Hand-over after a visit to an integrator of forging cells. He sells complete cells to small forges from his own catalogue. In those forges a man still carries hot billets with tongs from the feeder to the press. The integrator wants a floor-standing six-axis industrial robot arm, with a gripper for the billets, to do that job.

The billets are round steel, 35 mm across, about 180 mm long and 1.3 kg, at up to 1,150 °C. The arm must carry 10 kg on its tool flange, gripper included, at a reach of 1.7 m to the wrist centre. His other tools fit ISO 9409-1-50-4-M6. The arm must return to a place within ±0.2 mm and swing through at least 300°. A quarter turn at full reach and load may take 1.2 s. The gripper must turn 300° either way with its air on.

If the air fails, the billet stays held. If the power fails, the arm stays where it is. With the drives dead and 24 V still on, one person must be able to free any single joint, but never by one stray push.

His cabinet supplies the drives, 24 V, and air at 6 bar through a 6 mm tube. The hall is full of scale dust and spray from the dies, but nobody hoses the machines down. A worn cable must come out without cutting any other.

Whatever is fixed to the concrete must stay within 700 x 900 mm; plugs may stand out behind. Everything together may weigh 350 kg, which is what the forges can lift.

He expects to take 300 a year. The price should sit in the middle of the market: reliable, without luxury. Our maker builds industrial machinery. At this volume he can't carry expensive tooling for the large parts, and two fitters with a hoist must be able to assemble an arm.

## Design

**What the arm must hold**

1. **Split of the reach.** The shoulder stands 150 mm ahead of the swing axis. The lower arm is 720 long, and the wrist centre lies 820 ahead of the elbow and 155 above it. Stretched out, that gives 150 + 720 + √(820² + 155²) = 1,705 mm.

2. **Holding torque.** 10 kg at the flange, 1.675 m from the shoulder, asks 164 N m. With the arm's own weight and the tool's overhang I estimate 892 N m at J2 and 314 N m at J3. Their drives are rated 1,000 and 320 N m. J3 has 6 N m to spare, and this decides much of what follows.

**Where the motors sit**

3. **J3 motor at the elbow.** A motor at the shoulder with a parallel rod would relieve J2 of 4.2 kg × 9.81 × 0.72 = 30 N m. But a parallelogram can't pass its dead centres, and J3 swings through 220°. The motor therefore sits on the elbow axis.

4. **Wrist motors behind the elbow.** Two 1.8 kg motors at the wrist would add 2 × 1.8 × 9.81 × 0.82 = 29 N m to J3, which it doesn't have, and would sit close to the billet. They go behind the elbow with the J4 motor. A tube and a shaft inside it run through the forearm to mitre gears and a belt on each side of the wrist. The price is coupled wrist axes, which the controller must compensate.

5. **Reducers.** J1 to J3 use cycloidal units for their high torque. J4 to J6 use lighter strain wave units.

| Axis | Ratio at motor | Rated / peak, N m | Speed, °/s | Motor, rpm |
|---|---|---|---|---|
| J1 | 101 | 490 / 1,225 | 170 | 2,860 |
| J2 | 140 | 1,000 / 1,900 | 150 | 3,500 |
| J3 | 125 | 320 / 800 | 170 | 3,540 |
| J4 | 87.5 | 76 / 216 | 360 | 5,250 |
| J5 | 75 | 51 / 127 | 360 | 4,500 |
| J6 | 75 | 21 / 44 | 430 | 5,375 |

The motors allow 5,000 rpm at J1 to J3 and 6,000 at J4 to J6.

6. **The quarter turn.** At full reach and speed the arm holds an estimated 800 J, so its inertia is 2 × 800 / 2.97² = 181 kg m². Peak torque gives 6.8 rad/s² and a ramp of 0.44 s. The turn takes 0.53 + 0.44 = 0.97 s.

**Links and joints**

7. **Iron below, aluminium above.** Base and turret are ductile iron, as their weight loads neither J2 nor J3. The cast links beyond are A356-T6. In iron, the slim 254 mm of the forearm alone would add about 2.2 kg at 0.36 m, or about 8 N m, more than J3 can spare.

8. **One pilot, one dowel.** Each link bolted to a J1 to J3 carrier or a J4 or J5 output centres on the reducer's pilot. One dowel in a radial slot sets its angle; a second would locate the link twice. Friction carries the torque: at J2, 0.15 × 12 screws × 38 kN × 0.044 m = 3,000 N m against 1,900.

9. **Floor plate.** The plate is 600 x 800 x 20 mm steel and weighs 75 kg. When J2 peaks, about 2,200 N m tip the arm. Two anchors, 545 mm from the far edge, then pull 2.0 kN each. Bolting the foot straight to the concrete leaves 305 mm and 3.6 kN. A 40 mm plate would weigh 151 kg and break the weight limit.

10. **Runaways.** Steel pins stop J1 and J2 by bending in open wells; the J1 pin takes 1,020 J against 800. J3 and J4 have steel blocks with polyurethane buffers.

**Hot billet, air and cables**

11. **Gripper.** A bought parallel gripper closes by spring and opens by air. Long fingers hold the billet 231 mm beyond the gripper's own jaws, away from the heat. Body 1.9, its jaws 1.3, fingers 1.5, billet jaws 1.7, adapter 0.3 and billet 1.3 make 8.0 kg.

12. **Air past J6.** A tube wound round the 76 mm wrist end would need 199 mm more length for 300°. Instead a bronze ring rides on the tool flange and feeds it through a groove between two X-rings. Free lengths of tube cross J4 and J5.

13. **Cables through J1.** Led outside the 256 mm turret, they would wind up 760 mm over the 340° swing, out in the scale. They pass through a 46 mm bore, with 0.9 m of slack in the base. A conduit takes the upper leads to a box on the elbow. Every long lead ends in the base in releasable crimp contacts.

14. **Freeing a joint.** A board behind a hand-removable lid has six brake buttons and an enable button. By hand, a brake opens only while both its own and the enable button are held.

**Making 300 a year**

- Large links: sand castings, with 3 mm of stock on most machined faces. Patterns suit this volume; die-casting tools don't.
- Spur gears: 42CrMo4, hobbed, then nitrocarburised, so no quench distorts them.
- Short shafts and sleeves: turned, with bearing seats and seal tracks ground where needed. The long tube and shaft are cut from ground shafting.
- Sheet covers, panel, guard and plate: laser cut; only the guard is folded.
- Conduit clamps: moulded, a small tool.
- Bought: motors, reducers, mitre gears, belts, bearings, seals, gripper and connectors.

**Putting it together**

1. Bolt the J1 reducer into the base, lower the turret on it, bolt it from below and stand both on the plate.
2. Fit the J1 motor, then the lower arm with the J2 and J3 reducers, and the J2 motor.
3. Bolt on the elbow housing, its motor, the J4 unit, hub and forearm.
4. Build the wrist on the bench and set each mitre gear by a shim. Thread its shafts through the forearm.
5. Fit rear gears, gear case and motors, then guard, harness and panel.
6. Fill oil and grease, fit flange, air union and gripper, and zero the axes with a pin gauge.

For service, the wrist covers, turret hatch and junction lid come off singly.

**Against the brief**

- Reach: met, 1,705 mm against 1,700. 10 kg at that reach: to be tested, as J3 has only 2% in hand by estimate. If the weighed links use that up, J3 needs a stronger motor.
- Tool flange: met in bolt circle, dowel and recess (50, 6 and 31.5 mm). The air union covers the rim, so tools can't centre there. For a tool that must, the union slides off forward once the gripper is off, but that tool then gets no air through the flange. The integrator hasn't yet said if he has one.
- ±0.2 mm: to be tested.
- Swing: met, 340° against 300°. Gripper: met, 360° either way at J6 against 300°. The tube's free loop across J4 is to be tested over ±170°.
- Quarter turn: 0.97 s calculated, to be tested.
- Supply: air met, as the 6 mm fittings take 10 bar against 6. Whether his drives give 230 V and 28 A peak, and his 24 V the brakes' 3.2 A, is still to be asked.
- Air failure: met by the spring. Its 900 N hold 90 N at a friction of 0.1, against the billet's 13 N. Power failure: to be tested. Every motor is ordered with a brake that holds its rated torque: 9.5 N m at J2, where 892 / 140 = 6.4 N m are needed, and 3.2 N m at J3, where 314 / 125 = 2.5 N m are. The J5 and J6 brakes act through belts, and a broken belt frees its joint. A loaded gripper could then drop with a hot billet, so the manual, not yet written, must have both belts renewed after 4,000 running hours, about a year in two shifts, keep people outside the cell's fence while the arm runs, and have the gripper propped before anyone works near it. That belt life is still to be tested.
- Freeing one joint: met, by two buttons held together. A joint under load can then sink, so the arm must be slung first. Turning J4 or J5 by hand moves the wrist axes after it by a fiftieth.
- Heat, dust and spray: to be tested. The gasketed covers are meant for splash, not jets. How hot the jaws get must be worked out, and the motors' protection class ordered.
- Cable change: no lead has to be cut, but drawing one past the others through the conduit is to be tested.
- Floor space: met, 600 x 800 in 700 x 900.
- Weight: about 290 to 302 kg of 350 by estimate, to be weighed.
- Tooling: met, sand patterns and no dies for the large parts. Assembly by two fitters: to be tested. Price: not costed until castings, motors and reducers are quoted.

These limits stay open. With the long gripper at full load, J3 must take at least 0.25 s to reach full speed and J5 at least 0.35 s, to spare the J4 and J6 bearings; the integrator must agree to that. The J4 stop holds a run-in at jog speed only and needs a stronger block and larger screws. J5 and J6 have no hard stops, so the controller must limit them. On this plate the arm meets the floor before J2's forward stop, whose pin must move to act first.

design.py (build123d, millimetres) builds the pieces and their assembly, and ends with product, the parts list, where each made piece names the folder of its shop programs. Its other words: bodies: what moves as one, the first standing still; joins: how the copies of a body hold; joints: a tree, each at 0 in the pose drawn; couples: gears, screws, belts and cables; cables: drawn only; order: each copy with the way it comes from, and how far; show: about six seconds of the product at work; stands: false if it is held, hung or bolted down; mounted: what a wall, door or bench holds; yearly: how many are made in a year; spec: the ratings, loads, sizes and flows of such a product; drives: what moves each axis; tools: tool points with their payload. Part 1 of 5:

FILE: design.py
"""Six-axis floor robot for hot billets: 10 kg at 1.7 m, on its floor plate, with a pneumatic gripper."""

import functools
import math
from bisect import bisect
from itertools import accumulate
from typing import NamedTuple

from build123d import *


# ---------------------------------------------------------------- skeleton
PLATE_T = 20
J2_X, J2_Z = 150, 450  # shoulder, from the J1 axis and the top of the plate
LOWER_L = 720  # shoulder to elbow
J4_Z = 155  # elbow up to the forearm's axis
FORE_L = 820  # elbow to wrist centre
FLANGE_L = 120  # wrist centre to tool flange
SWING, LEAN, DIP = -7, 31, 24
ARM_Y = -105  # inner face of the lower arm

BASE = Pos(0, 0, PLATE_T)
TURRET = BASE * Rot(0, 0, SWING)
LOWER = TURRET * Pos(J2_X, 0, J2_Z) * Rot(0, LEAN, 0)
ARM = LOWER * Plane((0, ARM_Y, 0), x_dir=(0, 0, 1), z_dir=(0, -1, 0)).location  # x along the casting, y to the rear, z outward
ELBOW = LOWER * Pos(0, 0, LOWER_L) * Rot(0, DIP - LEAN, 0)
WRIST = ELBOW * Pos(FORE_L, 0, J4_Z)
HAND = WRIST * Rot(0, -DIP, 0)
TOOL = HAND * Rot(0, 0, -SWING)

X, Y, Z = Vector(1, 0, 0), Vector(0, 1, 0), Vector(0, 0, 1)
UP = (Align.CENTER, Align.CENTER, Align.MIN)
STOCK, DRAFT = 3, 1.5  # on machined faces of castings; their draft in degrees
LEAD = 0.8  # lead-in of bores in castings
PRESS = 0.02  # interference of a bearing's ring with its seat; small and thin rings take half
SLIDING, FLOAT = 0.01, 1  # the thin bearings at J1 and J5 slide on one ring and float along the axis: the reducers alone locate these joints
PITCH = {3: 0.5, 4: 0.7, 5: 0.8, 6: 1, 8: 1.25, 10: 1.5, 12: 1.75, 16: 2}
CLEAR = {3: 3.4, 4: 4.5, 5: 5.5, 6: 6.6, 8: 9, 10: 11, 16: 18}
DOWEL = (6, 16)  # clocks one link on the next
DOWEL_SLOT = (DOWEL[0] + 0.05, 2)  # width and straight length of a radial slot for it
CORD, GROOVE_DEPTH, GROOVE_WIDTH = 2, 1.55, 2.65  # O-rings and their grooves
CAP_HEAD = {3: (5.5, 2.5), 4: (7, 3), 5: (8.5, 4), 6: (10, 5), 8: (13, 6), 10: (16, 8), 16: (24, 14)}  # ISO 4762: head, key


# ---------------------------------------------------------------- ways to draw
def at(origin, axis=Z, turn=0):
    """A place whose z points along axis."""
    return Plane(origin, x_dir=Y if abs(axis.X) > 0.9 else X, z_dir=axis).location * Rot(0, 0, turn)


def around(centre, axis, pcd, count, start=0):
    """A bolt circle: count holes, or holes at the listed angles."""
    u, v = (Y, Z) if abs(axis.X) > 0.9 else (X, Z) if abs(axis.Y) > 0.9 else (X, Y)
    angles = [360 * k / count for k in range(count)] if isinstance(count, int) else count
    return [Vector(centre) + (u * math.cos(math.radians(start + a)) + v * math.sin(math.radians(start + a))) * (pcd / 2) for a in angles]


def corners(x, y, z=0):
    return [Vector(a * x, b * y, z) for a, b in ((1, 1), (-1, 1), (-1, -1), (1, -1))]


def polar(radius, angle):
    return radius * math.cos(math.radians(angle)), radius * math.sin(math.radians(angle))


def block(x0, x1, y0, y1, r):
    """The four corner circles of a rounded rectangle."""
    return [(x1 - r, y1 - r, r), (x0 + r, y1 - r, r), (x0 + r, y0 + r, r), (x1 - r, y0 + r, r)]


def tangents(circles, grow=0):
    """For each circle of an anticlockwise outline: where the outline meets it, its middle there, and where it leaves. One of negative radius dents it."""
    ways = [math.atan2(b[1] - a[1], b[0] - a[0]) - math.acos((a[2] - b[2]) / math.dist(a[:2], b[:2])) for a, b in zip(circles, circles[1:] + circles[:1])]
    arcs = []
    for (x, y, r), first, last in zip(circles, ways[-1:] + ways[:-1], ways):
        turns = (first, first + ((last - first) % math.tau - math.tau * (r < 0)) / 2, last)
        arcs.append([(x + (r + grow) * math.cos(t), y + (r + grow) * math.sin(t)) for t in turns])
    return arcs


def outline(circles, grow=0):
    """The face that a band round these circles encloses."""
    with BuildSketch() as face:
        if len(circles) == 1:
            with Locations(circles[0][:2]):
                Circle(circles[0][2] + grow)
        else:
            arcs = tangents(circles, grow)
            with BuildLine():
                for arc, following in zip(arcs, arcs[1:] + arcs[:1]):
                    ThreePointArc(*arc)
                    Line(arc[-1], following[0])
            make_face()
    return face.sketch.face()


def slab(circles, plane, above, below=0, draft=DRAFT, edge=0, grow=0):
    """An outline drawn on the parting plane and extruded to both sides with draft; edge rounds its far ends."""
    face = plane * outline(circles, grow)
    with BuildPart() as solid:
        for way, length in ((1, above), (-1, below)):
            if length:
                end = plane.offset(way * length) * outline(circles, grow - length * math.tan(math.radians(draft)))
                loft([face, end], ruled=True) if draft else extrude(face, length, dir=plane.z_dir * way)
        if edge:
            ends = solid.faces().filter_by(plane).sort_by(Axis(plane.origin, plane.z_dir))
            fillet([e for f, length in ((ends[-1], above), (ends[0], below)) if length for e in f.edges()], edge)
    return solid.part


def spun(points, place=Location()):
    """A profile of (radius, z) or (radius, z, corner radius), revolved about the z of place."""
    with BuildSketch(Plane.XZ) as section:
        Polygon(*[p[:2] for p in points], align=None)
        for r, z, corner in [p for p in points if len(p) == 3]:
            fillet(section.vertices().sort_by_distance((r, z, 0))[0], corner)
    with BuildPart() as solid:
        revolve(section.sketch, Axis.Z)
    return place * solid.part


def peg(origin, axis, d, length, draft=DRAFT):
    """A round boss or core print that narrows along axis."""
    return spun([(0, 0), (d / 2, 0), (d / 2 - length * math.tan(math.radians(draft)), length), (0, length)], at(origin, axis))


def ridged(solid, origin, axis, pull, draft=1):
    """The solid with its end at origin drafted both ways from the parting."""
    with BuildPart() as body:
        add(solid)
        for way in (1, -1):
            split(bisect_by=Plane(origin, z_dir=axis + pull * way * math.tan(math.radians(draft))), keep=Keep.BOTTOM)
    return body.part


def blend(body, radius):
    """Fillets every sharp inside corner of the casting that is being built."""
    fillet([edge for edge in body.edges() if is_nook(body, edge)], radius)


def is_nook(body, edge):
    normals = [face.normal_at(edge @ 0.5) for face in body.faces() if edge in face.edges()]
    return len(normals) == 2 and normals[0].dot(normals[1]) < 0.97 and body.solid().is_inside(edge @ 0.5 + (normals[0] - normals[1]).normalized() * 0.05)


class Cut(NamedTuple):
    """Machined features of one kind and size. spots lie on the finished face, axis points out of it."""

    kind: str
    axis: Vector
    spots: list
    d: float | tuple
    depth: float
    above: float = 0  # metal that stands over the face and goes too
    cored: float = 0  # the hole that is there before
    pitch: float = 0
    drilled: float = 0  # depth of a tap's core hole

    def places(self, lift=0):
        return [at(Vector(p) + self.axis * lift, self.axis) for p in self.spots]


def drilled(axis, spots, d, depth, above=0):
    return Cut("drill", axis, spots, d, depth, above)


def reamed(axis, spots, d, depth, above=0):
    return Cut("ream", axis, spots, d, depth, above)


def zero_hole(way, spot):
    """With its axis at zero, this hole and its mate in the next link stand side by side and take the two pins of the mastering gauge"""
    return reamed(way, [spot], 4, 7, 2)


def dowel_holes(axis, centre, pcd, angles):
    return reamed(axis, around(centre, axis, pcd, angles), DOWEL[0], DOWEL[1] / 2 + 1)


def dowel_slot(axis, centre, pcd, angles):
    """Over the first of a reducer's dowel holes: the pilot alone centres the link, and the dowel, which is free along the radius, only clocks it. The spots are the slot's ends."""
    width, length = DOWEL_SLOT
    return Cut("slot", axis, [around(centre, axis, pcd + way * length, angles)[0] for way in (-1, 1)], width, DOWEL[1] / 2 + 1)


def tapped(axis, spots, m, depth, above=0, pitch=0, core=0):
    pitch = pitch or PITCH[m]
    return Cut("tap", axis, spots, m, depth, above, 0, pitch, core or depth + 3 * pitch)


def bored(axis, spots, d, depth, cored=0, above=0):
    """An H7 seat with a lead-in."""
    return Cut("bore", axis, spots, d, depth, above, cored)


def sunk(axis, spots, d, depth, above=0, cored=0):
    """A counterbore, a round pocket or a round facing."""
    return Cut("sink", axis, spots, d, depth, above, cored)


def faced(axis, centre, size, above):
    return Cut("face", axis, [centre], size, 0, above)


def cutter(cut):
    """What one feature takes away."""
    if cut.kind == "face":
        return slab(block(-cut.d[0] / 2, cut.d[0] / 2, -cut.d[1] / 2, cut.d[1] / 2, 10), Plane.XY, cut.above, draft=0)
    r, top = cut.d / 2, cut.above
    side = [(r, top), (r, -cut.depth), (0, -cut.depth)]
    if cut.kind == "bore":
        side = [(r + LEAD, top)] * bool(top) + [(r + LEAD, 0), (r, -LEAD), *side[1:]]
    if cut.kind == "tap" and cut.drilled > cut.depth:
        side[2:] = [(r - cut.pitch / 2, -cut.depth), (r - cut.pitch / 2, -cut.drilled), (0, -cut.drilled)]
    return spun([(0, top), *side])


def machine(cuts):
    """Takes the features from the part that is being built."""
    for cut in cuts.values():
        if cut.kind == "slot":
            start, end = cut.spots
            ends = [(x, 0, cut.d / 2) for x in (0, (end - start).length)]
            add(slab(ends, Plane(start, x_dir=end - start, z_dir=cut.axis), 0, cut.depth, draft=0), mode=Mode.SUBTRACT)
        else:
            tool = cutter(cut)
            add([place * tool for place in cut.places()], mode=Mode.SUBTRACT)


def threads(cuts):
    return [{"male": False, "d": c.d, "pitch": c.pitch, "from": list(Vector(p)), "to": list(Vector(p) - c.axis * c.depth)} for c in cuts.values() if c.kind == "tap" for p in c.spots]


class Round(NamedTuple):
    """A turned piece: from z = start, steps of (diameter, up to z) outside and inside; grooves are (floor diameter, from z, width)."""

    start: float
    outside: list
    inside: list = []
    grooves: list = []
    edge: float = 0.5

    def side(self, steps, out):
        """One side of the section as (radius, z), with its edges chamfered."""
        points, z = [], self.start
        for k, (d, end) in enumerate(steps):
            r = d / 2
            for way, z_here, other in ((1, z, steps[k - 1][0] / 2 if k else None), (-1, end, steps[k + 1][0] / 2 if k + 1 < len(steps) else None)):
                broken = r and (other is None or (r - other) * out > self.edge)
                points += [(r - out * self.edge, z_here), (r, z_here + way * self.edge)][::way] if broken else [(r, z_here)]
            z = end
        return points

    def sides(self):
        return self.side(self.outside, 1), self.side(self.inside or [(0, self.outside[-1][1])], -1)

    def is_inner(self, groove):
        outer, inner = [next((d for d, end in steps if end > groove[1]), 0) for steps in (self.outside, self.inside)]
        return groove[0] < (outer + inner) / 2


def seal_groove(pilot, z):
    return pilot - 2 * GROOVE_DEPTH, z - GROOVE_WIDTH / 2, GROOVE_WIDTH


def turned(piece):
    outside, inside = piece.sides()
    with BuildPart() as solid:
        with BuildSketch(Plane.XZ):
            Polygon(*outside, *inside[::-1], align=None)
            for groove in piece.grooves:
                with Locations((groove[0] / 2, groove[1])):
                    Rectangle(3, groove[2], align=(Align.MAX if piece.is_inner(groove) else Align.MIN, Align.MIN), mode=Mode.SUBTRACT)
        revolve(axis=Axis.Z)
    return solid.part


def section(x, y0, y1, z0, z1, n, mid, slope, side):
    """The outline across X at x: y0 to y1 wide at height mid, z0 to z1 high. n: 2 an ellipse, 3 full, 6 nearly square; (above, below) if they differ. Both halves lean in from mid by slope, the draft."""
    y, half, edges = (y0 + y1) / 2, (y1 - y0) / 2, []
    for high, power in zip((z1 - mid, z0 - mid), n if isinstance(n, tuple) else (n, n)):
        if abs(high) < 1e-6:
            edges.append(Edge.make_line((x, y1, mid), (x, y0, mid)))
            continue
        lean = min(slope * abs(high), 0.6 * half)
        turns = [k * math.pi / 400 for k in range(401)]
        rise = [abs(math.sin(t)) ** (2 / power) if 0 < k < 400 else 0 for k, t in enumerate(turns)]
        fine = [Vector(x, y + (half - lean * r) * math.copysign(abs(math.cos(t)) ** (2 / power), math.cos(t)), mid + high * r) for t, r in zip(turns, rise)]
        run = [0, *accumulate((b - a).length for a, b in zip(fine, fine[1:]))]
        spots = [(bisect(run, s := run[-1] * k / 12) - 1, s) for k in range(1, 12)]
        points = [fine[0], *(fine[i] + (fine[i + 1] - fine[i]) * ((s - run[i]) / (run[i + 1] - run[i])) for i, s in spots), fine[-1]]
        ways = [Vector(0, -lean, way * high).normalized() * (run[-1] / 12) for way in (1, -1)]
        edges.append(Edge.make_spline(points, ways, parameters=list(range(13)), scale=False))
    return Wire([edges[side < 0], Edge.make_line((x, y0, mid), (x, y1, mid))] if side else edges)


def rounded(s, depth, how):
    """Rows that close the end s over depth: a "dome", a barrel about "y" or "z" (which narrows at its tip, for draft), or "flat" with an edge of that radius."""
    x, y0, y1, z0, z1, n, mid = s
    y, out = (y0 + y1) / 2, []
    for f in (0.12, 0.2, 0.3, 0.4, 0.5, 0.6, 0.7, 0.8, 0.87, 0.93, 0.97, 0.99, 1):
        fy, fz = {"dome": (f, f), "y": (1, f), "z": (f, 1 - (1 - f) ** 4 * 1.3), "flat": (1, 1)}[how]
        edge = abs(depth) * (1 - f) * (how == "flat")
        out.append((x + depth * (1 - math.sqrt(1 - f * f)), y + (y0 - y) * fy + edge, y + (y1 - y) * fy - edge, mid + (z0 - mid) * fz + edge, mid + (z1 - mid) * fz - edge, n, mid))
    return out


def even(rows):
    """Rows at even steps, on curves that pass through the given ones and never overshoot them: a loft through uneven sections bulges."""
    flat = [(*r[:5], *(r[5] if isinstance(r[5], tuple) else (r[5], r[5])), r[6]) for r in rows]
    steps = [math.hypot(b[0] - a[0], max(abs(v - u) for u, v in zip(a[1:5], b[1:5]))) for a, b in zip(flat, flat[1:])]
    rates = [[(v - u) / h for u, v in zip(a, b)] for a, b, h in zip(flat, flat[1:], steps)]
    slopes = [rates[0], *([2 * p * q / (p + q) if p * q > 0 else 0 for p, q in zip(a, b)] for a, b in zip(rates, rates[1:])), rates[-1]]
    out, count = [], min(max(round(sum(steps) / 15), 20), 40)
    for i in range(count):
        s, k = i * sum(steps) / (count - 1), 0
        while k < len(steps) - 1 and s > steps[k]:
            s, k = s - steps[k], k + 1
        t, h = s / steps[k], steps[k]
        r = [(1 + 2 * t) * (1 - t) ** 2 * a + t * (1 - t) ** 2 * h * p + t * t * (3 - 2 * t) * b + t * t * (t - 1) * h * q for a, b, p, q in zip(flat[k], flat[k + 1], slopes[k], slopes[k + 1])]
        out.append((*r[:5], (r[5], r[6]), r[7]))
    return out


def laid(rows, wall, start, end, past):
    rows = [(*r[:5], r[5] if len(r) > 5 else 2.5, r[6] if len(r) > 6 else (r[3] + r[4]) / 2) for r in rows]
    if wall:
        slope = lambda k, i: (rows[min(k + 1, len(rows) - 1)][i] - rows[max(k - 1, 0)][i]) / (rows[min(k + 1, len(rows) - 1)][0] - rows[max(k - 1, 0)][0])
        rows = [(r[0], *(r[i] + wall * math.hypot(1, slope(k, i)) * (1 if i % 2 else -1) for i in range(1, 5)), *r[5:]) for k, r in enumerate(rows)]
    for way, how in ((1, start), (-1, end)):
        first, rest = (rows[0], rows[1:]) if way > 0 else (rows[-1], rows[-2::-1])
        first = (first[0] + way * (wall if how else -past * bool(wall)), *first[1:])
        rows = ((rounded(first, way * max(how[0] - wall, 1), how[1]) if how else [first]) + rest)[::way]
    return even(rows)


def body(rows, wall=0.0, start=None, end=None, side=0, past=1.0, draft=1.5, at=Plane.XY):
    """A smooth solid along X through rows (x, y0, y1, z0, z1, n, mid); n and mid may be left off; mid = z0 (a flat bottom) is for solid bodies with square or dome ends only.
    start, end: (depth, "dome", "y", "z" or "flat") closes that end inside the first or last x, round or with an edge radius, and the next row lies further in than depth; None cuts it square and leaves it open.
    With wall: the room inside, which runs past an open end. side: 1 or -1 gives only what lies above or below mid; a room then reaches 1 past it, so that a half shell is the one less the other. at: where X, Y and Z lie."""
    rows = [(*r[:6], r[6] - side * bool(wall)) for r in laid(rows, wall, start, end, past)]
    near = [(rows[max(k - 1, 0)], rows[min(k + 1, len(rows) - 1)]) for k in range(len(rows))]
    steep = [min(math.hypot(1, max(abs(b[1] - a[1]), abs(b[2] - a[2])) / (b[0] - a[0])), 4) for a, b in near]
    return Solid.make_loft([at * section(*r, math.tan(math.radians(draft)) * s, side) for r, s in zip(rows, steep)])


# ---------------------------------------------------------------- bought drives: sizes of their mounting faces
class Motor(NamedTuple):
    side: float
    pilot: float
    pilot_l: float
    pcd: float
    screw: int
    flange: float
    shaft: float
    shaft_l: float
    key: float
    end_screw: int
    stator_l: float  # these three from the flange face
    brake_l: float
    length: float
    plug: float
    plug_h: float


MOTOR_130 = Motor(130, 110, 6, 145, 8, 12, 22, 55, 6, 8, 190, 240, 290, 46, 64)  # J1 and J2
MOTOR_J3 = Motor(80, 70, 3, 90, 5, 8, 19, 35, 6, 6, 115, 148, 175, 20, 18)
MOTOR_J4 = Motor(80, 70, 3, 90, 5, 8, 19, 35, 6, 6, 78, 108, 212, 20, 18)
MOTOR_60 = Motor(60, 50, 3, 70, 4, 7, 14, 30, 5, 5, 95, 125, 152, 20, 18)  # J5 and J6


class Cycloid(NamedTuple):
    """z = 0 is the seat of the case's flange; the carrier's face looks up, toward the motor."""

    flange: float
    flange_t: float
    pcd: float
    screw: int
    screws: int
    pilot: float
    pilot_l: float
    case: float
    case_l: float
    carrier: float
    length: float
    carrier_pcd: float
    carrier_screw: int
    carrier_screws: int | list
    ratio: int
    face_seal: int  # bore of the O-ring in the carrier's face
    dowels: tuple  # in the carrier's face: circle, angles


J1_UNIT = Cycloid(222, 20, 202, 10, 8, 182, 30, 182, 30, 170, 36, 154, 8, [a + b for a in (30, 150, 270) for b in (-22, 0, 22)], 59, 138, (154, [210]))  # size 35, hollow, heavy main bearing
J2_UNIT = Cycloid(189, 17, 175, 8, 16, 160, 20, 158, 53, 140, 60, 88, 10, 12, 141, 118, (106, [45, 225]))  # size 100
J3_UNIT = Cycloid(159, 16, 147, 6, 12, 136, 20, 132, 45, 120, 51, 104, 8, 8, 126, 54, (104, [90, 270]))  # size 42
PILOT_SEALS, OUTLET_Z, OUTLET_D = (-5, -17), -11, 5  # spent grease leaves each case by a groove between two O-rings


class Wave(NamedTuple):
    """Strain wave unit: z = 0 is the seat of its flange; the output looks up."""

    flange: float
    flange_t: float  # negative if the flange lies on the input's side of the seat
    pcd: float
    screw: int
    screws: int
    case: float
    rear: float
    front: float
    output: float
    face: float
    output_pcd: float
    output_screw: int
    output_screws: int
    dowels: tuple = (0, [])
    ratio: int = 50


J4_UNIT = Wave(147, 11, 132, 5, 12, 115, -32.5, 21, 97, 25, 72, 5, 8, (72, [22.5]))  # size 32, hollow
J5_UNIT = Wave(107, -7, 96, 5, 8, 86, -8, 21, 66, 27, 30, 6, 6, (54, [0, 180]))  # size 25
J6_UNIT = Wave(76, 18, 66, 4, 6, 54, -14, 18, 50, 20, 21, 5, 6)  # size 17
J4_BORE, J4_INPUT, J4_INPUT_PCD, J4_INPUT_END = 36, 54, 45, -39.5


def grease_outlet(name, unit, centre, way, radius):
    """A plugged hole from the outside of a link to the groove round its reducer's case"""
    spot = Vector(centre) + way * radius
    return {f"{name} grease outlet": tapped(way, [spot], 10, 10, 4, pitch=1, core=12), f"{name} grease passage": drilled(way, [spot - way * 11], OUTLET_D, radius - unit.pilot / 2 - 9)}


# ---------------------------------------------------------------- floor plate and base
PLATE, PLATE_R = (600, 800), 20
ANCHORS = corners(245, 345, PLATE_T)
BASE_BOLT = (135, 165)
FOOT, FOOT_T, FOOT_R = (170, 200), 24, 30
BASE_H, BASE_WALL = 262, 10
BASE_CONE = [(166, 18), (120, 236), (119, BASE_H + STOCK)]
BOX_X, BOX_Y, BOX_H, BOX_FLOOR, BOX_DRAFT = -213, 120, 190, 14, 1  # the connector box behind the cone, as cast
STEP_X, STEP_Y = -204, 85  # the pedestal of the J1 stop
CONE_FLAT = [(140.5, 125), (123, 225)]  # a flat over a ledge on the near side: its distance from the axis and height, below and above
PANEL_X, PANEL_Z, PANEL, PANEL_T, OPENING = -207, 102, (216, 156), 4, (184, 126)  # its rear wall is milled flat for the gasket
PANEL_AT = Plane((PANEL_X, 0, PANEL_Z), x_dir=-Y, z_dir=-X).location
PANEL_SCREWS = [(x, y) for x in (-100, 0, 100) for y in (-70, 70)] + [(-100, 0), (100, 0)]
GASKET_T, GASKET_FITTED = 1, 0.8
BASE_EARTH = Vector(-160, -50, 8)  # earth screw, on bare metal in a pocket of the sole
BASE_EYES = corners(97, 175, FOOT_T)  # for four M12 eye bolts, DIN 580


class Pin(NamedTuple):
    """A stop pin stands free in a well, so that a runaway bends it, by 30 degrees at most, before anything breaks. It is renewed then"""

    d: float
    seat: float
    well: float


# Both are of 42CrMo4, quenched and tempered, which yields at 750 MPa
J1_PIN, J1_WELL = Pin(25, 40, 46), (36, 84)  # 1.95 kNm take 1020 J; at full speed and reach J1 holds 800 J with its payload, gears and rotor
J2_PIN, J2_WELL, J2_WELL_SHIFT = Pin(22, 32, 24), 46, 4  # 1.33 kNm take 700 J; J2 holds 590 J. The well leaves its room on the side that the pin bends to
PIN_TOP, PIN_PROUD, PIN_BOSS = 22, 26, 64
PIN_SLEEVE, PIN_SLEEVE_BORE = 30, 21  # polyurethane, stretched over the pin's top


def j2_pin_seat(name, place):
    well = sunk(-Y, [(place * Pos(J2_WELL_SHIFT, 0)).position], J2_WELL, J2_PIN.well, STOCK)
    return {f"{name} well": well, f"{name} seat": bored(-Y, [place.position + Y * J2_PIN.well], J2_PIN.d, J2_PIN.seat)}


def pin_boss(pin, place):
    depth = pin.well + pin.seat + 8
    return place * spun([(0, -depth), (PIN_BOSS / 2 - 4, -depth, 6), (PIN_BOSS / 2, 0), (0, 0)])


J1_STOP, J1_ZERO = Pos(-170, 0, BASE_H), Vector(*polar(1, 45))
PLATE_CUTS = {"base bolts": tapped(Z, corners(*BASE_BOLT, PLATE_T), 16, PLATE_T + 4), "dowels": reamed(Z, [(x, y, PLATE_T) for x, y in ((60, 185), (-60, -185))], 8, PLATE_T)}  # the bare plate is lifted by eye bolts in its four M16
BASE_CUTS = {
    "bolt holes": drilled(Z, corners(*BASE_BOLT, FOOT_T), CLEAR[16], FOOT_T + STOCK + 1, 2),
    "dowel holes": drilled(Z, corners(60, 185, FOOT_T), 8.2, FOOT_T + STOCK + 1, 2),
    "top face": faced(Z, (-42, 0, BASE_H), (350, 260), STOCK + 1),
    "reducer seat": bored(Z, [(0, 0, BASE_H)], J1_UNIT.pilot, 32, cored=174),
    "reducer screws": tapped(Z, around((0, 0, BASE_H), Z, J1_UNIT.pcd, J1_UNIT.screws, 22.5), J1_UNIT.screw, 20, core=36),
    "stop pin well": faced(Z, J1_STOP.position - Z * J1_PIN.well, J1_WELL, J1_PIN.well),
    "stop pin seat": bored(Z, [J1_STOP.position - Z * J1_PIN.well], J1_PIN.d, J1_PIN.seat),
    "eye faces": sunk(Z, BASE_EYES, 32, 0, 3), "eye threads": tapped(Z, BASE_EYES, 12, FOOT_T + 4),
    **grease_outlet("J1", J1_UNIT, Z * (BASE_H + OUTLET_Z), Y, 119.5),
    "J1 zero": zero_hole(J1_ZERO, J1_ZERO * 119.5 + Z * (BASE_H - 12)),
    "washer seats": sunk(Z, corners(*BASE_BOLT, FOOT_T), 34, 0, 3, CLEAR[16]),
    "sole": faced(-Z, (-20, 0, 0), (410, 420), STOCK + 1),
    "earth pocket": sunk(-Z, [(BASE_EARTH.X, BASE_EARTH.Y, 0)], 36, BASE_EARTH.Z),
    "earth screw": tapped(-Z, [BASE_EARTH], 4, 9),
    "panel face": faced(-X, (PANEL_X, 0, PANEL_Z + 6), (2 * BOX_Y + 20, PANEL[1] + 24), PANEL_X - BOX_X),
    "panel screws": tapped(-X, [(PANEL_AT * Pos(*p)).position for p in PANEL_SCREWS], 5, 9),
}


@functools.cache
def base_body():
    sole = Plane.XY.offset(-STOCK)
    with BuildPart() as body:
        add(slab(block(-FOOT[0], FOOT[0], -FOOT[1], FOOT[1], FOOT_R), sole, FOOT_T + STOCK + 1.5, draft=2, edge=5))
        add(spun([(0, 18), *BASE_CONE, (0, BASE_H + STOCK)]))
        add(slab(block(BOX_X, -50, -BOX_Y, BOX_Y, 10), sole, BOX_H + STOCK, draft=BOX_DRAFT, edge=8))
        add(slab(block(STEP_X, -60, -STEP_Y, STEP_Y, 22), Plane.XY.offset(BOX_H - 10), BASE_H + STOCK - BOX_H + 10, draft=2))
        blend(body, 4)
        with BuildSketch(Plane.YZ):
            Polygon(*[(-r, z) for r, z in CONE_FLAT], *[(-r - 10, z) for r, z in CONE_FLAT[::-1]], align=None)
        extrude(amount=40, both=True, mode=Mode.SUBTRACT)
    return body.part


@functools.cache
def base_room():
    with BuildPart() as room:
        add(spun([(0, -STOCK), (156, -STOCK), (155, 20), (111, 230, 5), (88, 230), (87, BASE_H + STOCK), (0, BASE_H + STOCK)]))
        add(slab(block(PANEL_X + 14, -60, BASE_WALL + 2 - BOX_Y, BOX_Y - BASE_WALL - 2, 10), Plane.XY.offset(BOX_FLOOR), BOX_H - BOX_FLOOR - BASE_WALL, draft=BOX_DRAFT, edge=6))
        add(slab(block(STEP_X + 12, -70, BASE_WALL - STEP_Y, STEP_Y - BASE_WALL, 14), Plane.XY.offset(BOX_H - 30), 82, draft=2, edge=6).cut(peg((0, 0, 230), Z, 240, 30)))
        add(slab(block(-OPENING[0] / 2, OPENING[0] / 2, -OPENING[1] / 2, OPENING[1] / 2, 8), Plane(PANEL_AT).offset(8), 0, 28, draft=0))
        add(slab(block(-PIN_BOSS / 2 - 10, J1_WELL[0] / 2 + 10, -J1_WELL[1] / 2 - 10, J1_WELL[1] / 2 + 10, 16), Plane(J1_STOP), 0, J1_PIN.well + 10, edge=6), mode=Mode.SUBTRACT)
        add([pin_boss(J1_PIN, J1_STOP), peg(BASE_EARTH - Z * 2, Z, 20, 18, 5)], mode=Mode.SUBTRACT)
    return room.part


def make_floor_plate():
    with BuildPart() as plate:
        with BuildSketch():
            RectangleRounded(*PLATE, PLATE_R)
            with Locations(*[(p.X, p.Y) for p in ANCHORS]):
                Circle(CLEAR[16] / 2, mode=Mode.SUBTRACT)
        extrude(amount=PLATE_T)
        machine(PLATE_CUTS)
    return plate.part


def make_base():
    with BuildPart() as base:
        add(base_body())
        add(base_room(), mode=Mode.SUBTRACT)
        machine(BASE_CUTS)
    return base.part


# ---------------------------------------------------------------- turret
DISC_R, DISC_Z = 128, (266, 332)
J1_FACE = BASE_H + J1_UNIT.length
J1_MODULE, J1_TEETH, J1_GEAR_Z = 2, (64, 38), (308, 328)  # centre wheel and pinion
J1_MOTOR = Vector(0, J1_MODULE * sum(J1_TEETH) / 2, 372)
J1_BEARING_Z, DECK_Z = 331, 357
SHOULDER = Vector(J2_X, 0, J2_Z)
BARREL_R, CHEEK_NEAR, CHEEK_FAR, CHEEK_WALL = 118, 100, 32, 11
CHEEK = [(J2_X, J2_Z, BARREL_R), (-55, 385, 55), (-52, 322, 30), (98, 314, 26)]
J2_FACE, J2_MOTOR_Y, J2_WELL_Y = ARM_Y + J2_UNIT.length, 34, -17
WEB_Y = -30  # the back of the web behind the J2 reducer, which feeds the barrel's ring as the casting freezes
MOTOR_BLOCK, MOTOR_BLOCK_Y = block(-72, 72, 291, J1_MOTOR.Z + 6.5, 12), 172
J1_LUG, J1_LUG_Y = block(110, 184, 268, 308, 8), (20, 7)  # it tapers from root to tip
CONDUIT_PORT, PORT_D = Vector(-50, -97, 374), 40  # the socket lies low on its flange, out of the arm's way
PORT_FLANGE, PORT_SCREWS = (-30, 30, -30, 55), [(x, y) for x in (-23, 23) for y in (-23, 48)]
AIR_OUTLET = Vector(-91, CONDUIT_PORT.Y, 383)
GLANDS = [Vector(-84, CHEEK_FAR, 393), SHOULDER + Vector(0, CHEEK_FAR, 93)]  # of the J1 and J2 motors' power leads
J2_ENCODER_GLAND, J1_ENCODER_GLAND = SHOULDER + Vector(38, CHEEK_FAR, 85), Vector(-82, 20, -4)  # the second lies below the hatch, from its centre
GRIP_D, GRIP_T, TUBE_TOP = 56, 8, 350  # the harness is gripped in the deck, over the end of the cable tube
J2_STOPS = {"rear": at((8, 3 - CHEEK_NEAR, 386), -Y, 270), "front": at((112, 3 - CHEEK_NEAR, 326), -Y, 215)}  # pads on the lower arm's edges push them along their x
J2_WELLS = {name: place * Pos(J2_WELL_SHIFT, 0) for name, place in J2_STOPS.items()}
J2_INLET = Vector(polar(1, 35)[0], 0, polar(1, 35)[1])  # for grease, from the barrel to the motor's well
SLOPE = [Vector(x, 0, z) for x, z in (tangents(CHEEK)[0][2], tangents(CHEEK)[1][0])]  # the cheek's back, from the barrel down
HATCH_AT = Plane((SLOPE[0] + SLOPE[1]) / 2 + Y * (CHEEK_FAR - CHEEK_NEAR) / 2, x_dir=SLOPE[0] - SLOPE[1], z_dir=Y.cross(SLOPE[1] - SLOPE[0])).location * Pos(0, 0, 2)
HATCH, HATCH_WINDOW, HATCH_T = (128, 104), (100, 76), 3  # the harness is laid through here
HATCH_SCREWS = [*corners(57, 45), Vector(0, 45), Vector(0, -45)]
HATCH_CUTS = {
    "cover screws": tapped(Plane(HATCH_AT).z_dir, [(HATCH_AT * Pos(p)).position for p in HATCH_SCREWS], 4, 8, core=10),
    "gland face": sunk(Plane(HATCH_AT).z_dir, [(HATCH_AT * Pos(J1_ENCODER_GLAND)).position], 26, 0, 5),
    "encoder gland": tapped(Plane(HATCH_AT).z_dir, [(HATCH_AT * Pos(J1_ENCODER_GLAND)).position], 16, 15, pitch=1.5, core=18)}
TURRET_CUTS = {
    "tooling holes": drilled(Z, [(s * x, y, 336) for x, y in ((97, 45), (79, 73)) for s in (1, -1)], 8, 50, 4),  # hold the casting on the mill
    "J1 motor face": faced(Z, J1_MOTOR + Y * 12, (170, 158), 10),
    "J1 motor pilot": bored(Z, [J1_MOTOR], MOTOR_130.pilot, 7),
    "pinion room": sunk(Z, [J1_MOTOR - Z * 7], 86, J1_MOTOR.Z - 7 - 303),
    "J1 motor screws": tapped(Z, around(J1_MOTOR, Z, MOTOR_130.pcd, 4, 45), MOTOR_130.screw, 16),
    "rim": faced(-Z, (20, 0, DISC_Z[0]), (320, 280), 8),
    "J1 carrier face": sunk(-Z, [(0, 0, J1_FACE - 3)], 180, 0, 2.5, 130),
    "J1 carrier seat": bored(-Z, [(0, 0, J1_FACE - 3)], J1_UNIT.carrier, 3, cored=130),
    "wheel room": sunk(-Z, [(0, 0, J1_FACE)], 136, J1_BEARING_Z - J1_FACE, cored=128),
    "wheel bearing seat": bored(-Z, [(0, 0, J1_BEARING_Z)], 78 + SLIDING, 10 + FLOAT, cored=50),
    "tube seal seat": bored(-Z, [(0, 0, J1_BEARING_Z + 10 + FLOAT)], 72, TUBE_TOP - J1_BEARING_Z - 10 - FLOAT, cored=50),
    "grip seat": sunk(-Z, [(0, 0, TUBE_TOP)], GRIP_D, 2 * GRIP_T + 1, cored=50),
    "J1 dowel": dowel_slot(-Z, Z * J1_FACE, *J1_UNIT.dowels),
    "J1 zero": zero_hole(J1_ZERO, J1_ZERO * DISC_R + Z * (DISC_Z[0] + 12)),
    "J1 carrier screws": tapped(-Z, around((0, 0, J1_FACE), Z, J1_UNIT.carrier_pcd, J1_UNIT.carrier_screws), J1_UNIT.carrier_screw, 19),
    "J2 carrier face": sunk(-Y, [SHOULDER + Y * (J2_FACE - 3)], 160, 0, 3, 40),
    "J2 carrier seat": bored(-Y, [SHOULDER + Y * (J2_FACE - 3)], J2_UNIT.carrier, 3, cored=40),
    "J2 dowel": dowel_slot(-Y, SHOULDER + Y * J2_FACE, *J2_UNIT.dowels),
    "J2 zero": zero_hole(X, SHOULDER + Vector(BARREL_R - 2, -85, 0)),
    "port face": faced(-Y, (-40, CONDUIT_PORT.Y, 392), (154, 104), 4),
    "port screws": tapped(-Y, [CONDUIT_PORT + Vector(x, 0, z) for x, z in PORT_SCREWS], 5, 13),
    "air outlet": tapped(-Y, [AIR_OUTLET], 12, 19, pitch=1),
    **j2_pin_seat("rear pin", J2_STOPS["rear"]), **j2_pin_seat("front pin", J2_STOPS["front"]),
    "J2 motor face": faced(Y, SHOULDER + Y * J2_MOTOR_Y, (160, 160), 4),
    "J2 motor pilot": bored(Y, [SHOULDER + Y * J2_MOTOR_Y], MOTOR_130.pilot, 8, cored=102),
    "J2 well": sunk(Y, [SHOULDER + Y * (J2_MOTOR_Y - 8)], 108, J2_MOTOR_Y - 8 - J2_WELL_Y, cored=100),
    "J2 carrier screws": drilled(Y, around(SHOULDER + Y * J2_WELL_Y, Y, J2_UNIT.carrier_pcd, J2_UNIT.carrier_screws), CLEAR[10], 36),
    "J2 motor screws": tapped(Y, around(SHOULDER + Y * J2_MOTOR_Y, Y, MOTOR_130.pcd, 4, 45), MOTOR_130.screw, 16),
    "glands": tapped(Y, GLANDS, 25, 16, pitch=1.5, core=19),
    "J2 encoder gland": tapped(Y, [J2_ENCODER_GLAND], 16, 16, pitch=1.5, core=19),
    "J1 grease inlet": tapped(Y, [(0, MOTOR_BLOCK_Y, 330)], 10, 11, pitch=1, core=31),
    "J2 grease inlet": tapped(J2_INLET, [SHOULDER + J2_INLET * BARREL_R], 10, 12, 1, pitch=1, core=66),
}


def j1_lug():
    root, tip = J1_LUG[1][0] - J1_LUG[1][2], J1_LUG[0][0] + J1_LUG[0][2]
    with BuildPart() as lug:
        with BuildSketch():
            Polygon((root, J1_LUG_Y[0]), (root, -J1_LUG_Y[0]), (tip, -J1_LUG_Y[1]), (tip + 1, 0), (tip, J1_LUG_Y[1]), align=None)
        extrude(amount=J2_Z)
        add(slab(J1_LUG, Plane.XZ, 2 * J1_LUG_Y[0], 2 * J1_LUG_Y[0]), mode=Mode.INTERSECT)
    return lug.part


@functools.cache
def turret_body():
    with BuildPart() as body:
        disc = spun([(0, DISC_Z[0] - 8), (DISC_R, DISC_Z[0] - 8), (DISC_R, DISC_Z[1], 12), (20, DISC_Z[1] + 14), (0, DISC_Z[1] + 14)])
        add(ridged(disc, (0, 0, DISC_Z[0] - 4.5), -Z, Y))
        add(slab(CHEEK, Plane.XZ, CHEEK_NEAR, CHEEK_FAR, edge=7))
        add(slab(MOTOR_BLOCK, Plane.XZ, 0, MOTOR_BLOCK_Y, edge=6))  # houses the J1 pinion
        fillet(body.edges(Select.NEW), 3)
        add(slab(block(J2_X - 69, J2_X + 69, J2_Z - 69, J2_Z + 69, 12), Plane.XZ, 0, J2_MOTOR_Y + STOCK))  # pad of the J2 motor
        add(j1_lug())
        add(slab([((HATCH_AT * Pos(x, 0, z)).position.X, (HATCH_AT * Pos(x, 0, z)).position.Z, 3) for x, z in ((64, 1.5), (-64, 1.5), (-64, -7), (64, -7))], Plane.XZ, CHEEK_NEAR - 11, CHEEK_FAR - 11))  # pad of the hatch
        add(slab([(J2_WELLS["front"].position.X, J2_WELLS["front"].position.Z, PIN_BOSS / 2)], Plane.XZ, CHEEK_NEAR, edge=3))
        add(spun([(0, 0), (99, 0), (97, 52, 5), (0, 52)], at(SHOULDER - Y * (CHEEK_NEAR + 1), Y)), mode=Mode.SUBTRACT)  # the J2 reducer turns in here
    return body.part


@functools.cache
def turret_room():
    """The gear room under the deck, and the cable chamber over it with its gallery round the J2 motor's well"""
    with BuildPart() as room:
        add(slab(CHEEK, Plane.XZ, CHEEK_NEAR - CHEEK_WALL - 1, CHEEK_FAR - CHEEK_WALL - 1, edge=6, grow=-CHEEK_WALL))
        add(peg(SHOULDER - Y * 110, Y, 224, 110 + WEB_Y, 2), mode=Mode.SUBTRACT)
        add(peg(SHOULDER + Y * 40, -Y, 160, 90), mode=Mode.SUBTRACT)
        add([peg(SHOULDER + J2_INLET * 70, J2_INLET, 20, 45, 0), *[pin_boss(J2_PIN, place) for place in J2_WELLS.values()]], mode=Mode.SUBTRACT)
        add(spun([(0, 250), (140, 250), (140, 306), (88, 322), (84, DECK_Z, 8), (0, DECK_Z)]), mode=Mode.SUBTRACT)
        add(slab(block(-130, -20, 280, DECK_Z, 5), Plane.XZ, 110, 40, draft=0), mode=Mode.SUBTRACT)
        add(spun([(0, 255), (115, 255), (114, 296, 3), (92, 296), (89, 293), (65, 293), (64, J1_BEARING_Z - STOCK), (26, J1_BEARING_Z - STOCK), (25, TUBE_TOP + 2 * GRIP_T + 1), (0, TUBE_TOP + 2 * GRIP_T + 1)]))
        add(peg(CONDUIT_PORT + Y * 25, -Y, PORT_D + 1.5, 30))
    return room.part


@functools.cache
def turret_well():
    return spun([(0, -55), (20, -55), (21, J2_WELL_Y + STOCK), (50, J2_WELL_Y + STOCK), (51, J2_MOTOR_Y + STOCK), (0, J2_MOTOR_Y + STOCK)], at(SHOULDER, Y))


def make_turret():
    with BuildPart() as turret:
        add(turret_body())
        add([turret_room(), turret_well()], mode=Mode.SUBTRACT)
        add(slab(block(-HATCH[0] / 2 - 8, HATCH[0] / 2 + 8, -HATCH[1] / 2 - 8, HATCH[1] / 2 + 8, 1), Plane(HATCH_AT), 2 * STOCK, draft=0), mode=Mode.SUBTRACT)
        add(slab(block(-HATCH_WINDOW[0] / 2, HATCH_WINDOW[0] / 2, -HATCH_WINDOW[1] / 2, HATCH_WINDOW[1] / 2, 10), Plane(HATCH_AT), 0, CHEEK_WALL + 6, draft=0), mode=Mode.SUBTRACT)
        machine(TURRET_CUTS | HATCH_CUTS)
    return turret.part


# ---------------------------------------------------------------- lower arm
ARM_MID, ARM_WALL, ARM_FULL = 30, 8, (5, 6)
HUB_R = (105, 78)
ARM_ROWS = [(x, front, rear, 4, top, ARM_FULL, ARM_MID) for x, front, rear, top in [
    (-HUB_R[0], -HUB_R[0], HUB_R[0], 86), (12, -104, 104, 86), (80, -86, 98, 86), (160, -64, 94, 84), (280, -55, 87, 80), (420, -52, 80, 76),
    (540, -55, 74, 74), (630, -65, 75, 73), (708, -77, 77, 72), (LOWER_L + HUB_R[1], -HUB_R[1], HUB_R[1], 72)]]
ARM_ENDS = dict(start=(HUB_R[0], "z"), end=(HUB_R[1], "z"))
SCOOP = [(-110, -5, 70, 90), (-20, 6, 66, 81), (110, 22, 56, 75), (280, 22, 52, 70), (420, 20, 48, 66), (560, 16, 48, 64), (660, 7, 52, 63), (745, 0, 54, 66), (810, 0, 50, 76)]  # x, middle, half width, floor
RINGS = [(0, 100), (LOWER_L, 83)]  # the bolting rings of the two reducers: x, radius
RING_T = 25
WINDOWS, WINDOW_D = [(260, 12), (460, 10)], 50  # core prints on the inner face
CONDUIT_D = 40
CLAMPS, CLAMP_SPAN, CLAMP_AXIS = [Vector(114, 25, 88), Vector(570, 19, 77)], 36, 7
STOP, STOP_SEAT, BUFFER_T = (50, 20, 20), 12, {8: 20, 6: 3}  # the steel stop blocks, and the buffers on them, of polyurethane, 60 Shore D
STOP_HOLES = {8: (-13, 13), 6: (-17, -1)}  # by their screws: M8 at J3; M6 at J4, whose block overhangs
J3_STOP_ANGLES, J3_STOP_R = (47, 119), 96  # the front block, and the rear one
J3_STOPS = [at((LOWER_L - polar(J3_STOP_R, a)[1], -polar(J3_STOP_R, a)[0], 0), -Z, a) for a in J3_STOP_ANGLES]
J3_PAD = [*[(x, 0, 13) for x in STOP_HOLES[8][::-1]], (0, -30, 22)]  # carries a stop block

J2_PADS = [[(125, 101, 5), (98, 94, 5), (98, 61, 5), (125, 61, 5)], block(60, 96, -90, -56, 5)]  # meet the J2 stop pins; the rear one holds the arm off the conduit even when its pin has bent


def stop_taps(place, depth, m=8):
    return tapped(Plane(place).z_dir, [(place * Pos(x, 0)).position for x in STOP_HOLES[m]], m, depth)


ARM_CUTS = {
    "tooling holes": drilled(-Z, [(x, y, 1) for x, y in (*WINDOWS, (20, 16), (590, 20))], 8, 88),  # under the conduit
    "shoulder face": faced(-Z, (0, 0, 0), (220, 220), STOCK + 1),
    "elbow face": faced(-Z, (LOWER_L - 5, -15, 0), (220, 220), STOCK + 1),
    "J2 seat": bored(-Z, [(0, 0, 0)], J2_UNIT.pilot, RING_T + 1, cored=152),
    "J3 seat": bored(-Z, [(LOWER_L, 0, 0)], J3_UNIT.pilot, RING_T + 1, cored=128),
    "J2 screws": tapped(-Z, around((0, 0, 0), Z, J2_UNIT.pcd, J2_UNIT.screws, 180 / J2_UNIT.screws), J2_UNIT.screw, 16),
    "J3 screws": tapped(-Z, around((LOWER_L, 0, 0), Z, J3_UNIT.pcd, J3_UNIT.screws, 180 / J3_UNIT.screws), J3_UNIT.screw, 16),
    **{f"{side} stop screws": stop_taps(place, 15.5) for side, place in zip(("front", "rear"), J3_STOPS)},
    "stop dowels": reamed(-Z, [place.position for place in J3_STOPS], 8, 17),
    **grease_outlet("J2", J2_UNIT, -Z * OUTLET_Z, -X, 100), **grease_outlet("J3", J3_UNIT, X * LOWER_L - Z * OUTLET_Z, X, 82.5),
    "J2 zero": zero_hole(-Y, (0, -103, 15)), "J3 zero": zero_hole(Y, (LOWER_L, 82.5, 15)),
    "clamp screws": tapped(Z, [c + Y * s * CLAMP_SPAN for c in CLAMPS for s in (1, -1)], 6, 14.5),
}


def scoop(grow=0):
    return body([(x, y - w - grow, y + w + grow, z - grow, z + 60 + grow, 2) for x, y, w, z in SCOOP], draft=0)


@functools.cache
def arm_body():
    with BuildPart() as arm:
        add(body(ARM_ROWS, **ARM_ENDS))
        add(scoop(), mode=Mode.SUBTRACT)
        for x, r in RINGS:
            add(spun([(0, -STOCK), (r - 0.8, -STOCK), (r, ARM_MID - 1), (r - 9, ARM_MID + 12), (0, ARM_MID + 12)], Pos(x, 0)))
        for place in J3_STOPS:
            add(slab(J3_PAD, Plane(place).offset(2 - ARM_MID), ARM_MID + STOCK - 2, 2.5, draft=2))
        for pad in J2_PADS:
            add(slab(pad, Plane.XY.offset(ARM_MID - 2), 2.5, ARM_MID - 3, draft=2))
        for spot in ARM_CUTS["clamp screws"].spots:
            add(peg(spot - Z * 26, Z, 20, 26, 3))
    return arm.part


@functools.cache
def arm_room(prints=0):
    with BuildPart() as room:
        add(body(ARM_ROWS, ARM_WALL, **ARM_ENDS))
        add(scoop(ARM_WALL), mode=Mode.SUBTRACT)
        for x, r in RINGS:
            add(peg((x, 0, 0), Z, 2 * r + 24, RING_T, 20), mode=Mode.SUBTRACT)
        for spot in ARM_CUTS["clamp screws"].spots:
            add(peg(spot, -Z, 22, 24, 3), mode=Mode.SUBTRACT)
        for place in J3_STOPS:
            add(slab(J3_PAD, Plane(place), 0, RING_T - 1, draft=5), mode=Mode.SUBTRACT)
        for pad in J2_PADS:
            add(slab(pad, Plane.XY, RING_T - 1, draft=5, grow=3), mode=Mode.SUBTRACT)
        for (x, r), name in zip(RINGS, ("J2 seat", "J3 seat")):
            add(peg((x, 0, ARM_MID), -Z, ARM_CUTS[name].cored + 2, ARM_MID + STOCK + prints))
        for x, y in WINDOWS:
            add(peg((x, y, ARM_MID), -Z, WINDOW_D + 1, ARM_MID + STOCK + prints))
    return room.part


def make_lower_arm():
    with BuildPart() as arm:
        add(arm_body())
        add(arm_room(), mode=Mode.SUBTRACT)
        machine(ARM_CUTS)
    return arm.part


# ---------------------------------------------------------------- elbow housing and gear case
REAR_MODULE, J4_TEETH, SHAFT_TEETH = 1.5, (42, 30, 24), (36, 24)  # wheel, idler and pinion of J4; wheel and pinion of J5 and J6: 10 m/s at top speed
J4_AXIS = Vector(0, 0, J4_Z)
SPLIT_X, FLOOR_X, MOTOR_X, J4_SEAT_X, NOSE_X = -20, -56, -70, 50, 122  # gear case's joint, floor and motor face; the reducer's seat; the housing's front
MOTOR_ANGLES = {"J4": 90, "J5": 22, "J6": 158}
MOTOR_AT = {j: J4_AXIS + Vector(MOTOR_X, *polar(REAR_MODULE * (sum(J4_TEETH) + J4_TEETH[1] if j == "J4" else sum(SHAFT_TEETH)) / 2, a)) for j, a in MOTOR_ANGLES.items()}
STUD, STUD_D, STUD_SEAT = J4_AXIS + Vector(SPLIT_X, 0, REAR_MODULE * sum(J4_TEETH[:2]) / 2), 16, 26  # of the J4 idler, on a boss in the gear case
OIL_Z, BREATHER = J4_Z + 15, Vector(-40, 0, 303)  # with the forearm level, the oil stands this high: half the room, so that the gears dip in every attitude
ELBOW_EYE, EYE_DEPTH = Vector(30, 0, 303), 27  # for an M16 eye bolt, DIN 580: the robot hangs plumb from it with the lower arm upright and the forearm level
CASE_SIDE = [(50, 106, 16), (54, 168, 36), (58, 238, 32)]
CASE = [(0, J4_Z, 80), *CASE_SIDE, (0, MOTOR_AT["J4"].Z, 56), *[(-y, z, r) for y, z, r in CASE_SIDE[::-1]]]
GEAR_ROOM = [(0, J4_Z, 68), (MOTOR_AT["J5"].Y, MOTOR_AT["J5"].Z, 28), (0, MOTOR_AT["J4"].Z, 39), (MOTOR_AT["J6"].Y, MOTOR_AT["J6"].Z, 28)]
CASE_SCREWS = [(s * y, z) for y, z in ((54, 102), (72, 250)) for s in (1, -1)]
CASE_DOWELS = [(s * 76, 222) for s in (1, -1)]
NOSE_R, NECK_NEAR, NECK_FAR = 96, 80, 25
NECK = [(0, 0, 85), (92, 86, 24), (18, 118, 36)]
J3_FACE, J3_MOTOR_Y = ARM_Y + J3_UNIT.length, -20
J3_LUG_ANGLE, J3_LUG_Y = 52, 103
J3_LUG = [(94.5, 2.5, 4), (114, 13.5, 4), (122, 13.5, 4)]  # half of it, outward from the axis; the slanted flanks meet the buffers flat
J4_STOP = Pos(115, 0, J4_Z + 99)
BRACKET_Y, BRACKET_T, BRACKET_SCREWS = -99, 4, [(32, 172), (74, 192)]
NECK_FIXINGS, SIDE_FIXINGS = [(-6, 126), (6, 116), (-6, 104)], [(x, -86, 248) for x in (17, 40)]  # spare, for the user's valves and hoses
NECK_RECESS = [(83, 24, 4), (101, 74, 5), (88, 62, 4)]
GUARD_Y, GUARD_SCREWS, LEAD_CLIP = 88, [(-40, 186), (-40, 226)], Vector(-48, -46, 282)  # the clip holds the motor leads clear of the guard's edge
ELBOW_CUTS = {
    "rear face": faced(-X, (SPLIT_X, 0, 198), (210, 250), 34),
    "gear case screws": tapped(-X, [(SPLIT_X, *p) for p in CASE_SCREWS], 6, 17),
    "gear case dowels": reamed(-X, [(SPLIT_X, *p) for p in CASE_DOWELS], 6, 10),
    "front face": faced(X, J4_AXIS + X * NOSE_X, (220, 230), 7),
    "seal seat": bored(X, [J4_AXIS + X * NOSE_X], 160, 13, cored=143),
    "hub room": sunk(X, [J4_AXIS + X * (NOSE_X - 13)], 150, NOSE_X - 13 - J4_SEAT_X, cored=142),
    "J4 seat": bored(X, [J4_AXIS + X * J4_SEAT_X], J4_UNIT.case, 24, 108, STOCK),
    "J4 screws": tapped(X, around(J4_AXIS + X * J4_SEAT_X, X, J4_UNIT.pcd, J4_UNIT.screws), J4_UNIT.screw, 12, core=24),
    "J3 carrier face": sunk(-Y, [Y * (J3_FACE - 3)], 134, 0, 3),
    "J3 carrier seat": bored(-Y, [Y * (J3_FACE - 3)], J3_UNIT.carrier, 3),
    "bracket face": sunk(-Y, [(x, BRACKET_Y, z) for x, z in BRACKET_SCREWS], 30, 0, 3),
    "bracket screws": tapped(-Y, [(x, BRACKET_Y, z) for x, z in BRACKET_SCREWS], 6, 12),
    "J3 motor room": sunk(Y, [Y * J3_MOTOR_Y], 124, 0, STOCK + 1),
    "J3 motor pilot": bored(Y, [Y * J3_MOTOR_Y], MOTOR_J3.pilot, 4),
    "J3 input hole": sunk(Y, [Y * (J3_MOTOR_Y - 4)], 36, 36),
    "J3 carrier screws": drilled(Y, around(Y * J3_MOTOR_Y, Y, J3_UNIT.carrier_pcd, J3_UNIT.carrier_screws, 22.5), CLEAR[8], 40),
    "J3 motor screws": tapped(Y, around(Y * J3_MOTOR_Y, Y, MOTOR_J3.pcd, 4, 45), MOTOR_J3.screw, 14),
    "stop face": faced(Z, J4_STOP.position, (70, 40), 18),
    "stop screws": stop_taps(J4_STOP, 10, 6),
    "J3 dowel": dowel_slot(-Y, Y * J3_FACE, *J3_UNIT.dowels),
    "neck fixings": tapped(-Y, [(x, -NECK_NEAR, z) for x, z in NECK_FIXINGS], 6, 9, core=11),
    "side fixing faces": sunk(-Y, SIDE_FIXINGS, 16, 0, 5), "side fixings": tapped(-Y, SIDE_FIXINGS, 6, 9),
    "J3 grease inlet": tapped(-X, [(-84, -39, 0)], 10, 12, 2, pitch=1, core=68),
    "oil level": tapped(Y, [(0, 89, OIL_Z)], 10, 11, 4, pitch=1, core=24),
    "eye face": sunk(Z, [ELBOW_EYE], 36, 0, 4), "eye thread": tapped(Z, [ELBOW_EYE], 16, EYE_DEPTH, core=EYE_DEPTH + 4),
    "J3 zero": zero_hole(-X, (-83.5, -68, 0)), "J4 zero": zero_hole(Y, J4_AXIS + Vector(NOSE_X - 10, NOSE_R, 0)),
}
CASE_CUTS = {
    "joint face": faced(X, (SPLIT_X, 0, 190), (200, 250), STOCK + 1),
    "bearing face": sunk(X, [J4_AXIS + X * FLOOR_X], 32, 0, 3),
    "shaft bearing seat": bored(X, [J4_AXIS + X * FLOOR_X], 28 - PRESS, 8),
    "shaft end room": sunk(X, [J4_AXIS + X * (FLOOR_X - 8)], 22, 1.5),
    "stud seat": bored(X, [STUD], STUD_D, STUD_SEAT + 2),
    "dowels": drilled(X, [(SPLIT_X, *p) for p in CASE_DOWELS], 6.1, 10),
    "J4 motor pilot": bored(-X, [MOTOR_AT["J4"]], MOTOR_J4.pilot, 4),
    "J4 pinion hole": sunk(-X, [MOTOR_AT["J4"] + X * 4], 42, 12),
    "wrist motor pilots": bored(-X, [MOTOR_AT["J5"], MOTOR_AT["J6"]], MOTOR_60.pilot, 16),
    "motor face": faced(-X, (MOTOR_X, 0, 190), (200, 250), STOCK + 1),
    "J4 motor screws": tapped(-X, around(MOTOR_AT["J4"], X, MOTOR_J4.pcd, 4, 45), MOTOR_J4.screw, 10),
    "wrist motor screws": tapped(-X, [p for j in ("J5", "J6") for p in around(MOTOR_AT[j], X, MOTOR_60.pcd, 4, 45)], MOTOR_60.screw, 10.5),
    "screw holes": drilled(-X, [(MOTOR_X, *p) for p in CASE_SCREWS], CLEAR[6], 51),
    "screw heads": sunk(-X, [(MOTOR_X, *p) for p in CASE_SCREWS], 11, 10),
    "oil drain": tapped(-X, [(MOTOR_X, 0, 118)], 10, 17, pitch=1),
    "breather face": sunk(Z, [BREATHER], 16, 0, 4), "breather": tapped(Z, [BREATHER], 10, 11, pitch=1, core=18),  # the oil is filled in here
    "clip face": sunk(Z, [LEAD_CLIP], 24, 0, 12), "clip screw": tapped(Z, [LEAD_CLIP], 5, 9),
    **{f"{side} guard face": faced(way, Vector(-45, 0, 205) + way * GUARD_Y, (76, 140), 4) for side, way in (("near", -Y), ("far", Y))},
    **{f"{side} guard screws": tapped(way, [Vector(x, 0, z) + way * GUARD_Y for x, z in GUARD_SCREWS], 5, 9, core=11) for side, way in (("near", -Y), ("far", Y))},
}


@functools.cache
def elbow_body():
    with BuildPart() as body:
        add(spun([(0, -30), (76, -30), (NOSE_R, 36, 60), (NOSE_R, NOSE_X + 8), (0, NOSE_X + 8)], at(J4_AXIS, X)))
        shrunk = [(0.8 * y, J4_Z + 0.55 * (z - J4_Z), 0.7 * r) for y, z, r in CASE]
        loft([Plane.YZ.offset(x) * outline(circles) for x, circles in ((-30, CASE), (46, CASE), (100, shrunk))], ruled=True)
        add(slab(block(88, NOSE_X + 8, J4_Z + 60, J4_STOP.position.Z + 2.5, 5), Plane.XZ, 15, 15))  # pad of the J4 stop
        add(ridged(ridged(body.part, (NOSE_X + 4, 0, 0), X, Y), (SPLIT_X - 4, 0, 0), -X, Y), mode=Mode.REPLACE)
        with BuildPart() as neck:
            add(slab(NECK, Plane.XZ, NECK_NEAR, NECK_FAR, edge=5))
            add(slab([*[(x, -y, r) for x, y, r in J3_LUG], *J3_LUG[::-1]], Plane.XZ.offset(60).rotated((0, -J3_LUG_ANGLE, 0)), J3_LUG_Y - 60, edge=2))
            fillet(neck.edges(Select.NEW), 3)
        for x, z in BRACKET_SCREWS:
            add(peg((x, -70, z), -Y, 26, -BRACKET_Y - 68, 3))
            fillet(body.edges(Select.NEW), 3)
        add(slab(NECK_RECESS, Plane.XZ.offset(NECK_NEAR), 0, 4, draft=5, edge=2), mode=Mode.SUBTRACT)
        add(spun([(0, 0), (71.5, 0), (70, 23, 2), (0, 23)], at(-Y * (NECK_NEAR + 1), Y)), mode=Mode.SUBTRACT)  # the J3 reducer turns in here
    return body.part


@functools.cache
def elbow_room():
    with BuildPart() as room:
        add(slab(GEAR_ROOM, Plane.YZ.offset(SPLIT_X - 6), 54, edge=5, grow=1))
        add(spun([(0, 20), (54, 20), (54.5, J4_SEAT_X + STOCK), (71, J4_SEAT_X + STOCK), (72, NOSE_X + 6), (0, NOSE_X + 6)], at(J4_AXIS, X)))
        add(spun([(0, -EYE_DEPTH - 11), (15, -EYE_DEPTH - 11, 4), (15, 0), (0, 0)], Pos(ELBOW_EYE)), mode=Mode.SUBTRACT)
    return room.part


@functools.cache
def elbow_well():
    """The J3 motor is sunk in here; a bay beside it cores out the neck"""
    with BuildPart() as well:
        add(slab([(70, 14, 6), (96, 82, 8), (30, 66, 8)], Plane.XZ, NECK_NEAR - 12, NECK_FAR - 12, edge=4))
        add(spun([(0, -40), (84, -40), (84, 140), (0, 140)], at(J4_AXIS, X)), mode=Mode.SUBTRACT)
        add(spun([(0, -90), (82, -90), (82, -48), (70, -40), (70, -10), (0, -10)], at((0, 0, 0), Y)), mode=Mode.SUBTRACT)
        add(spun([(0, 0), (71, 0, 4), (72.5, 42), (72, 66), (0, 66)], at(Y * (J3_MOTOR_Y + STOCK), Y)))
    return well.part


def make_elbow_housing():
    with BuildPart() as housing:
        add(elbow_body())
        add([elbow_room(), elbow_well()], mode=Mode.SUBTRACT)
        machine(ELBOW_CUTS)
    return housing.part


CASE_JOINT = Plane.YZ.offset(SPLIT_X + STOCK)


def gear_case_body():
    return slab(CASE, CASE_JOINT, 0, SPLIT_X - MOTOR_X + 2 * STOCK, edge=4)


def gear_case_room():
    depth = SPLIT_X + STOCK - FLOOR_X - 1
    with BuildPart() as room:
        add(slab(GEAR_ROOM, CASE_JOINT, 0, depth, draft=2, edge=4, grow=1))
        add(peg(STUD + X * (STOCK - depth - 1), X, STUD_D + 14, depth + 2, 2), mode=Mode.SUBTRACT)
        fillet(room.edges(Select.NEW).sort_by(Axis.X)[0], 3)
    return room.part


def make_gear_case():
    with BuildPart() as case:
        add(gear_case_body())
        add(gear_case_room(), mode=Mode.SUBTRACT)
        machine(CASE_CUTS)
    return case.part


# ---------------------------------------------------------------- forearm: z along it, from the J4 hub
FORE_X, WRIST_X = NOSE_X + 2, -262  # its ends, from the elbow and from the wrist centre
TUBE_L = FORE_L + WRIST_X - FORE_X
FOREARM = ELBOW * at(J4_AXIS + X * FORE_X, X)
COLLAR_R, HUB_PCD, COLLAR_PCD, HUB_SPIGOT, SLEEVE_FLANGE = 68, 120, 114, 100, 80
FORE_SKIN = [(90, -8), (90, 22, 10), (48.5, 108, 40), (46, 362, 30), (COLLAR_R, 402, 12), (COLLAR_R, TUBE_L + 8)]
FORE_BORE = [(47, -8), (46, 60, 30), (41.5, 110, 60), (39, 360, 60), (37, 400, 60), (37, TUBE_L + 8)]
FORE_SEATS = (70, TUBE_L - 42)  # where the screws' heads bear
FORE_SCREWS, FORE_DOWEL, POCKET_R = 6, [30], 3
POCKETS = [(52.5, 20, FORE_SEATS[0], 112), (48, 22, 356, FORE_SEATS[1])]  # for the heads: floor, width, from z, to z
HOSE_CLIPS, HOSE_OFFSET = [Vector(53, 0, z) for z in (170, 290)], 11  # on the far side
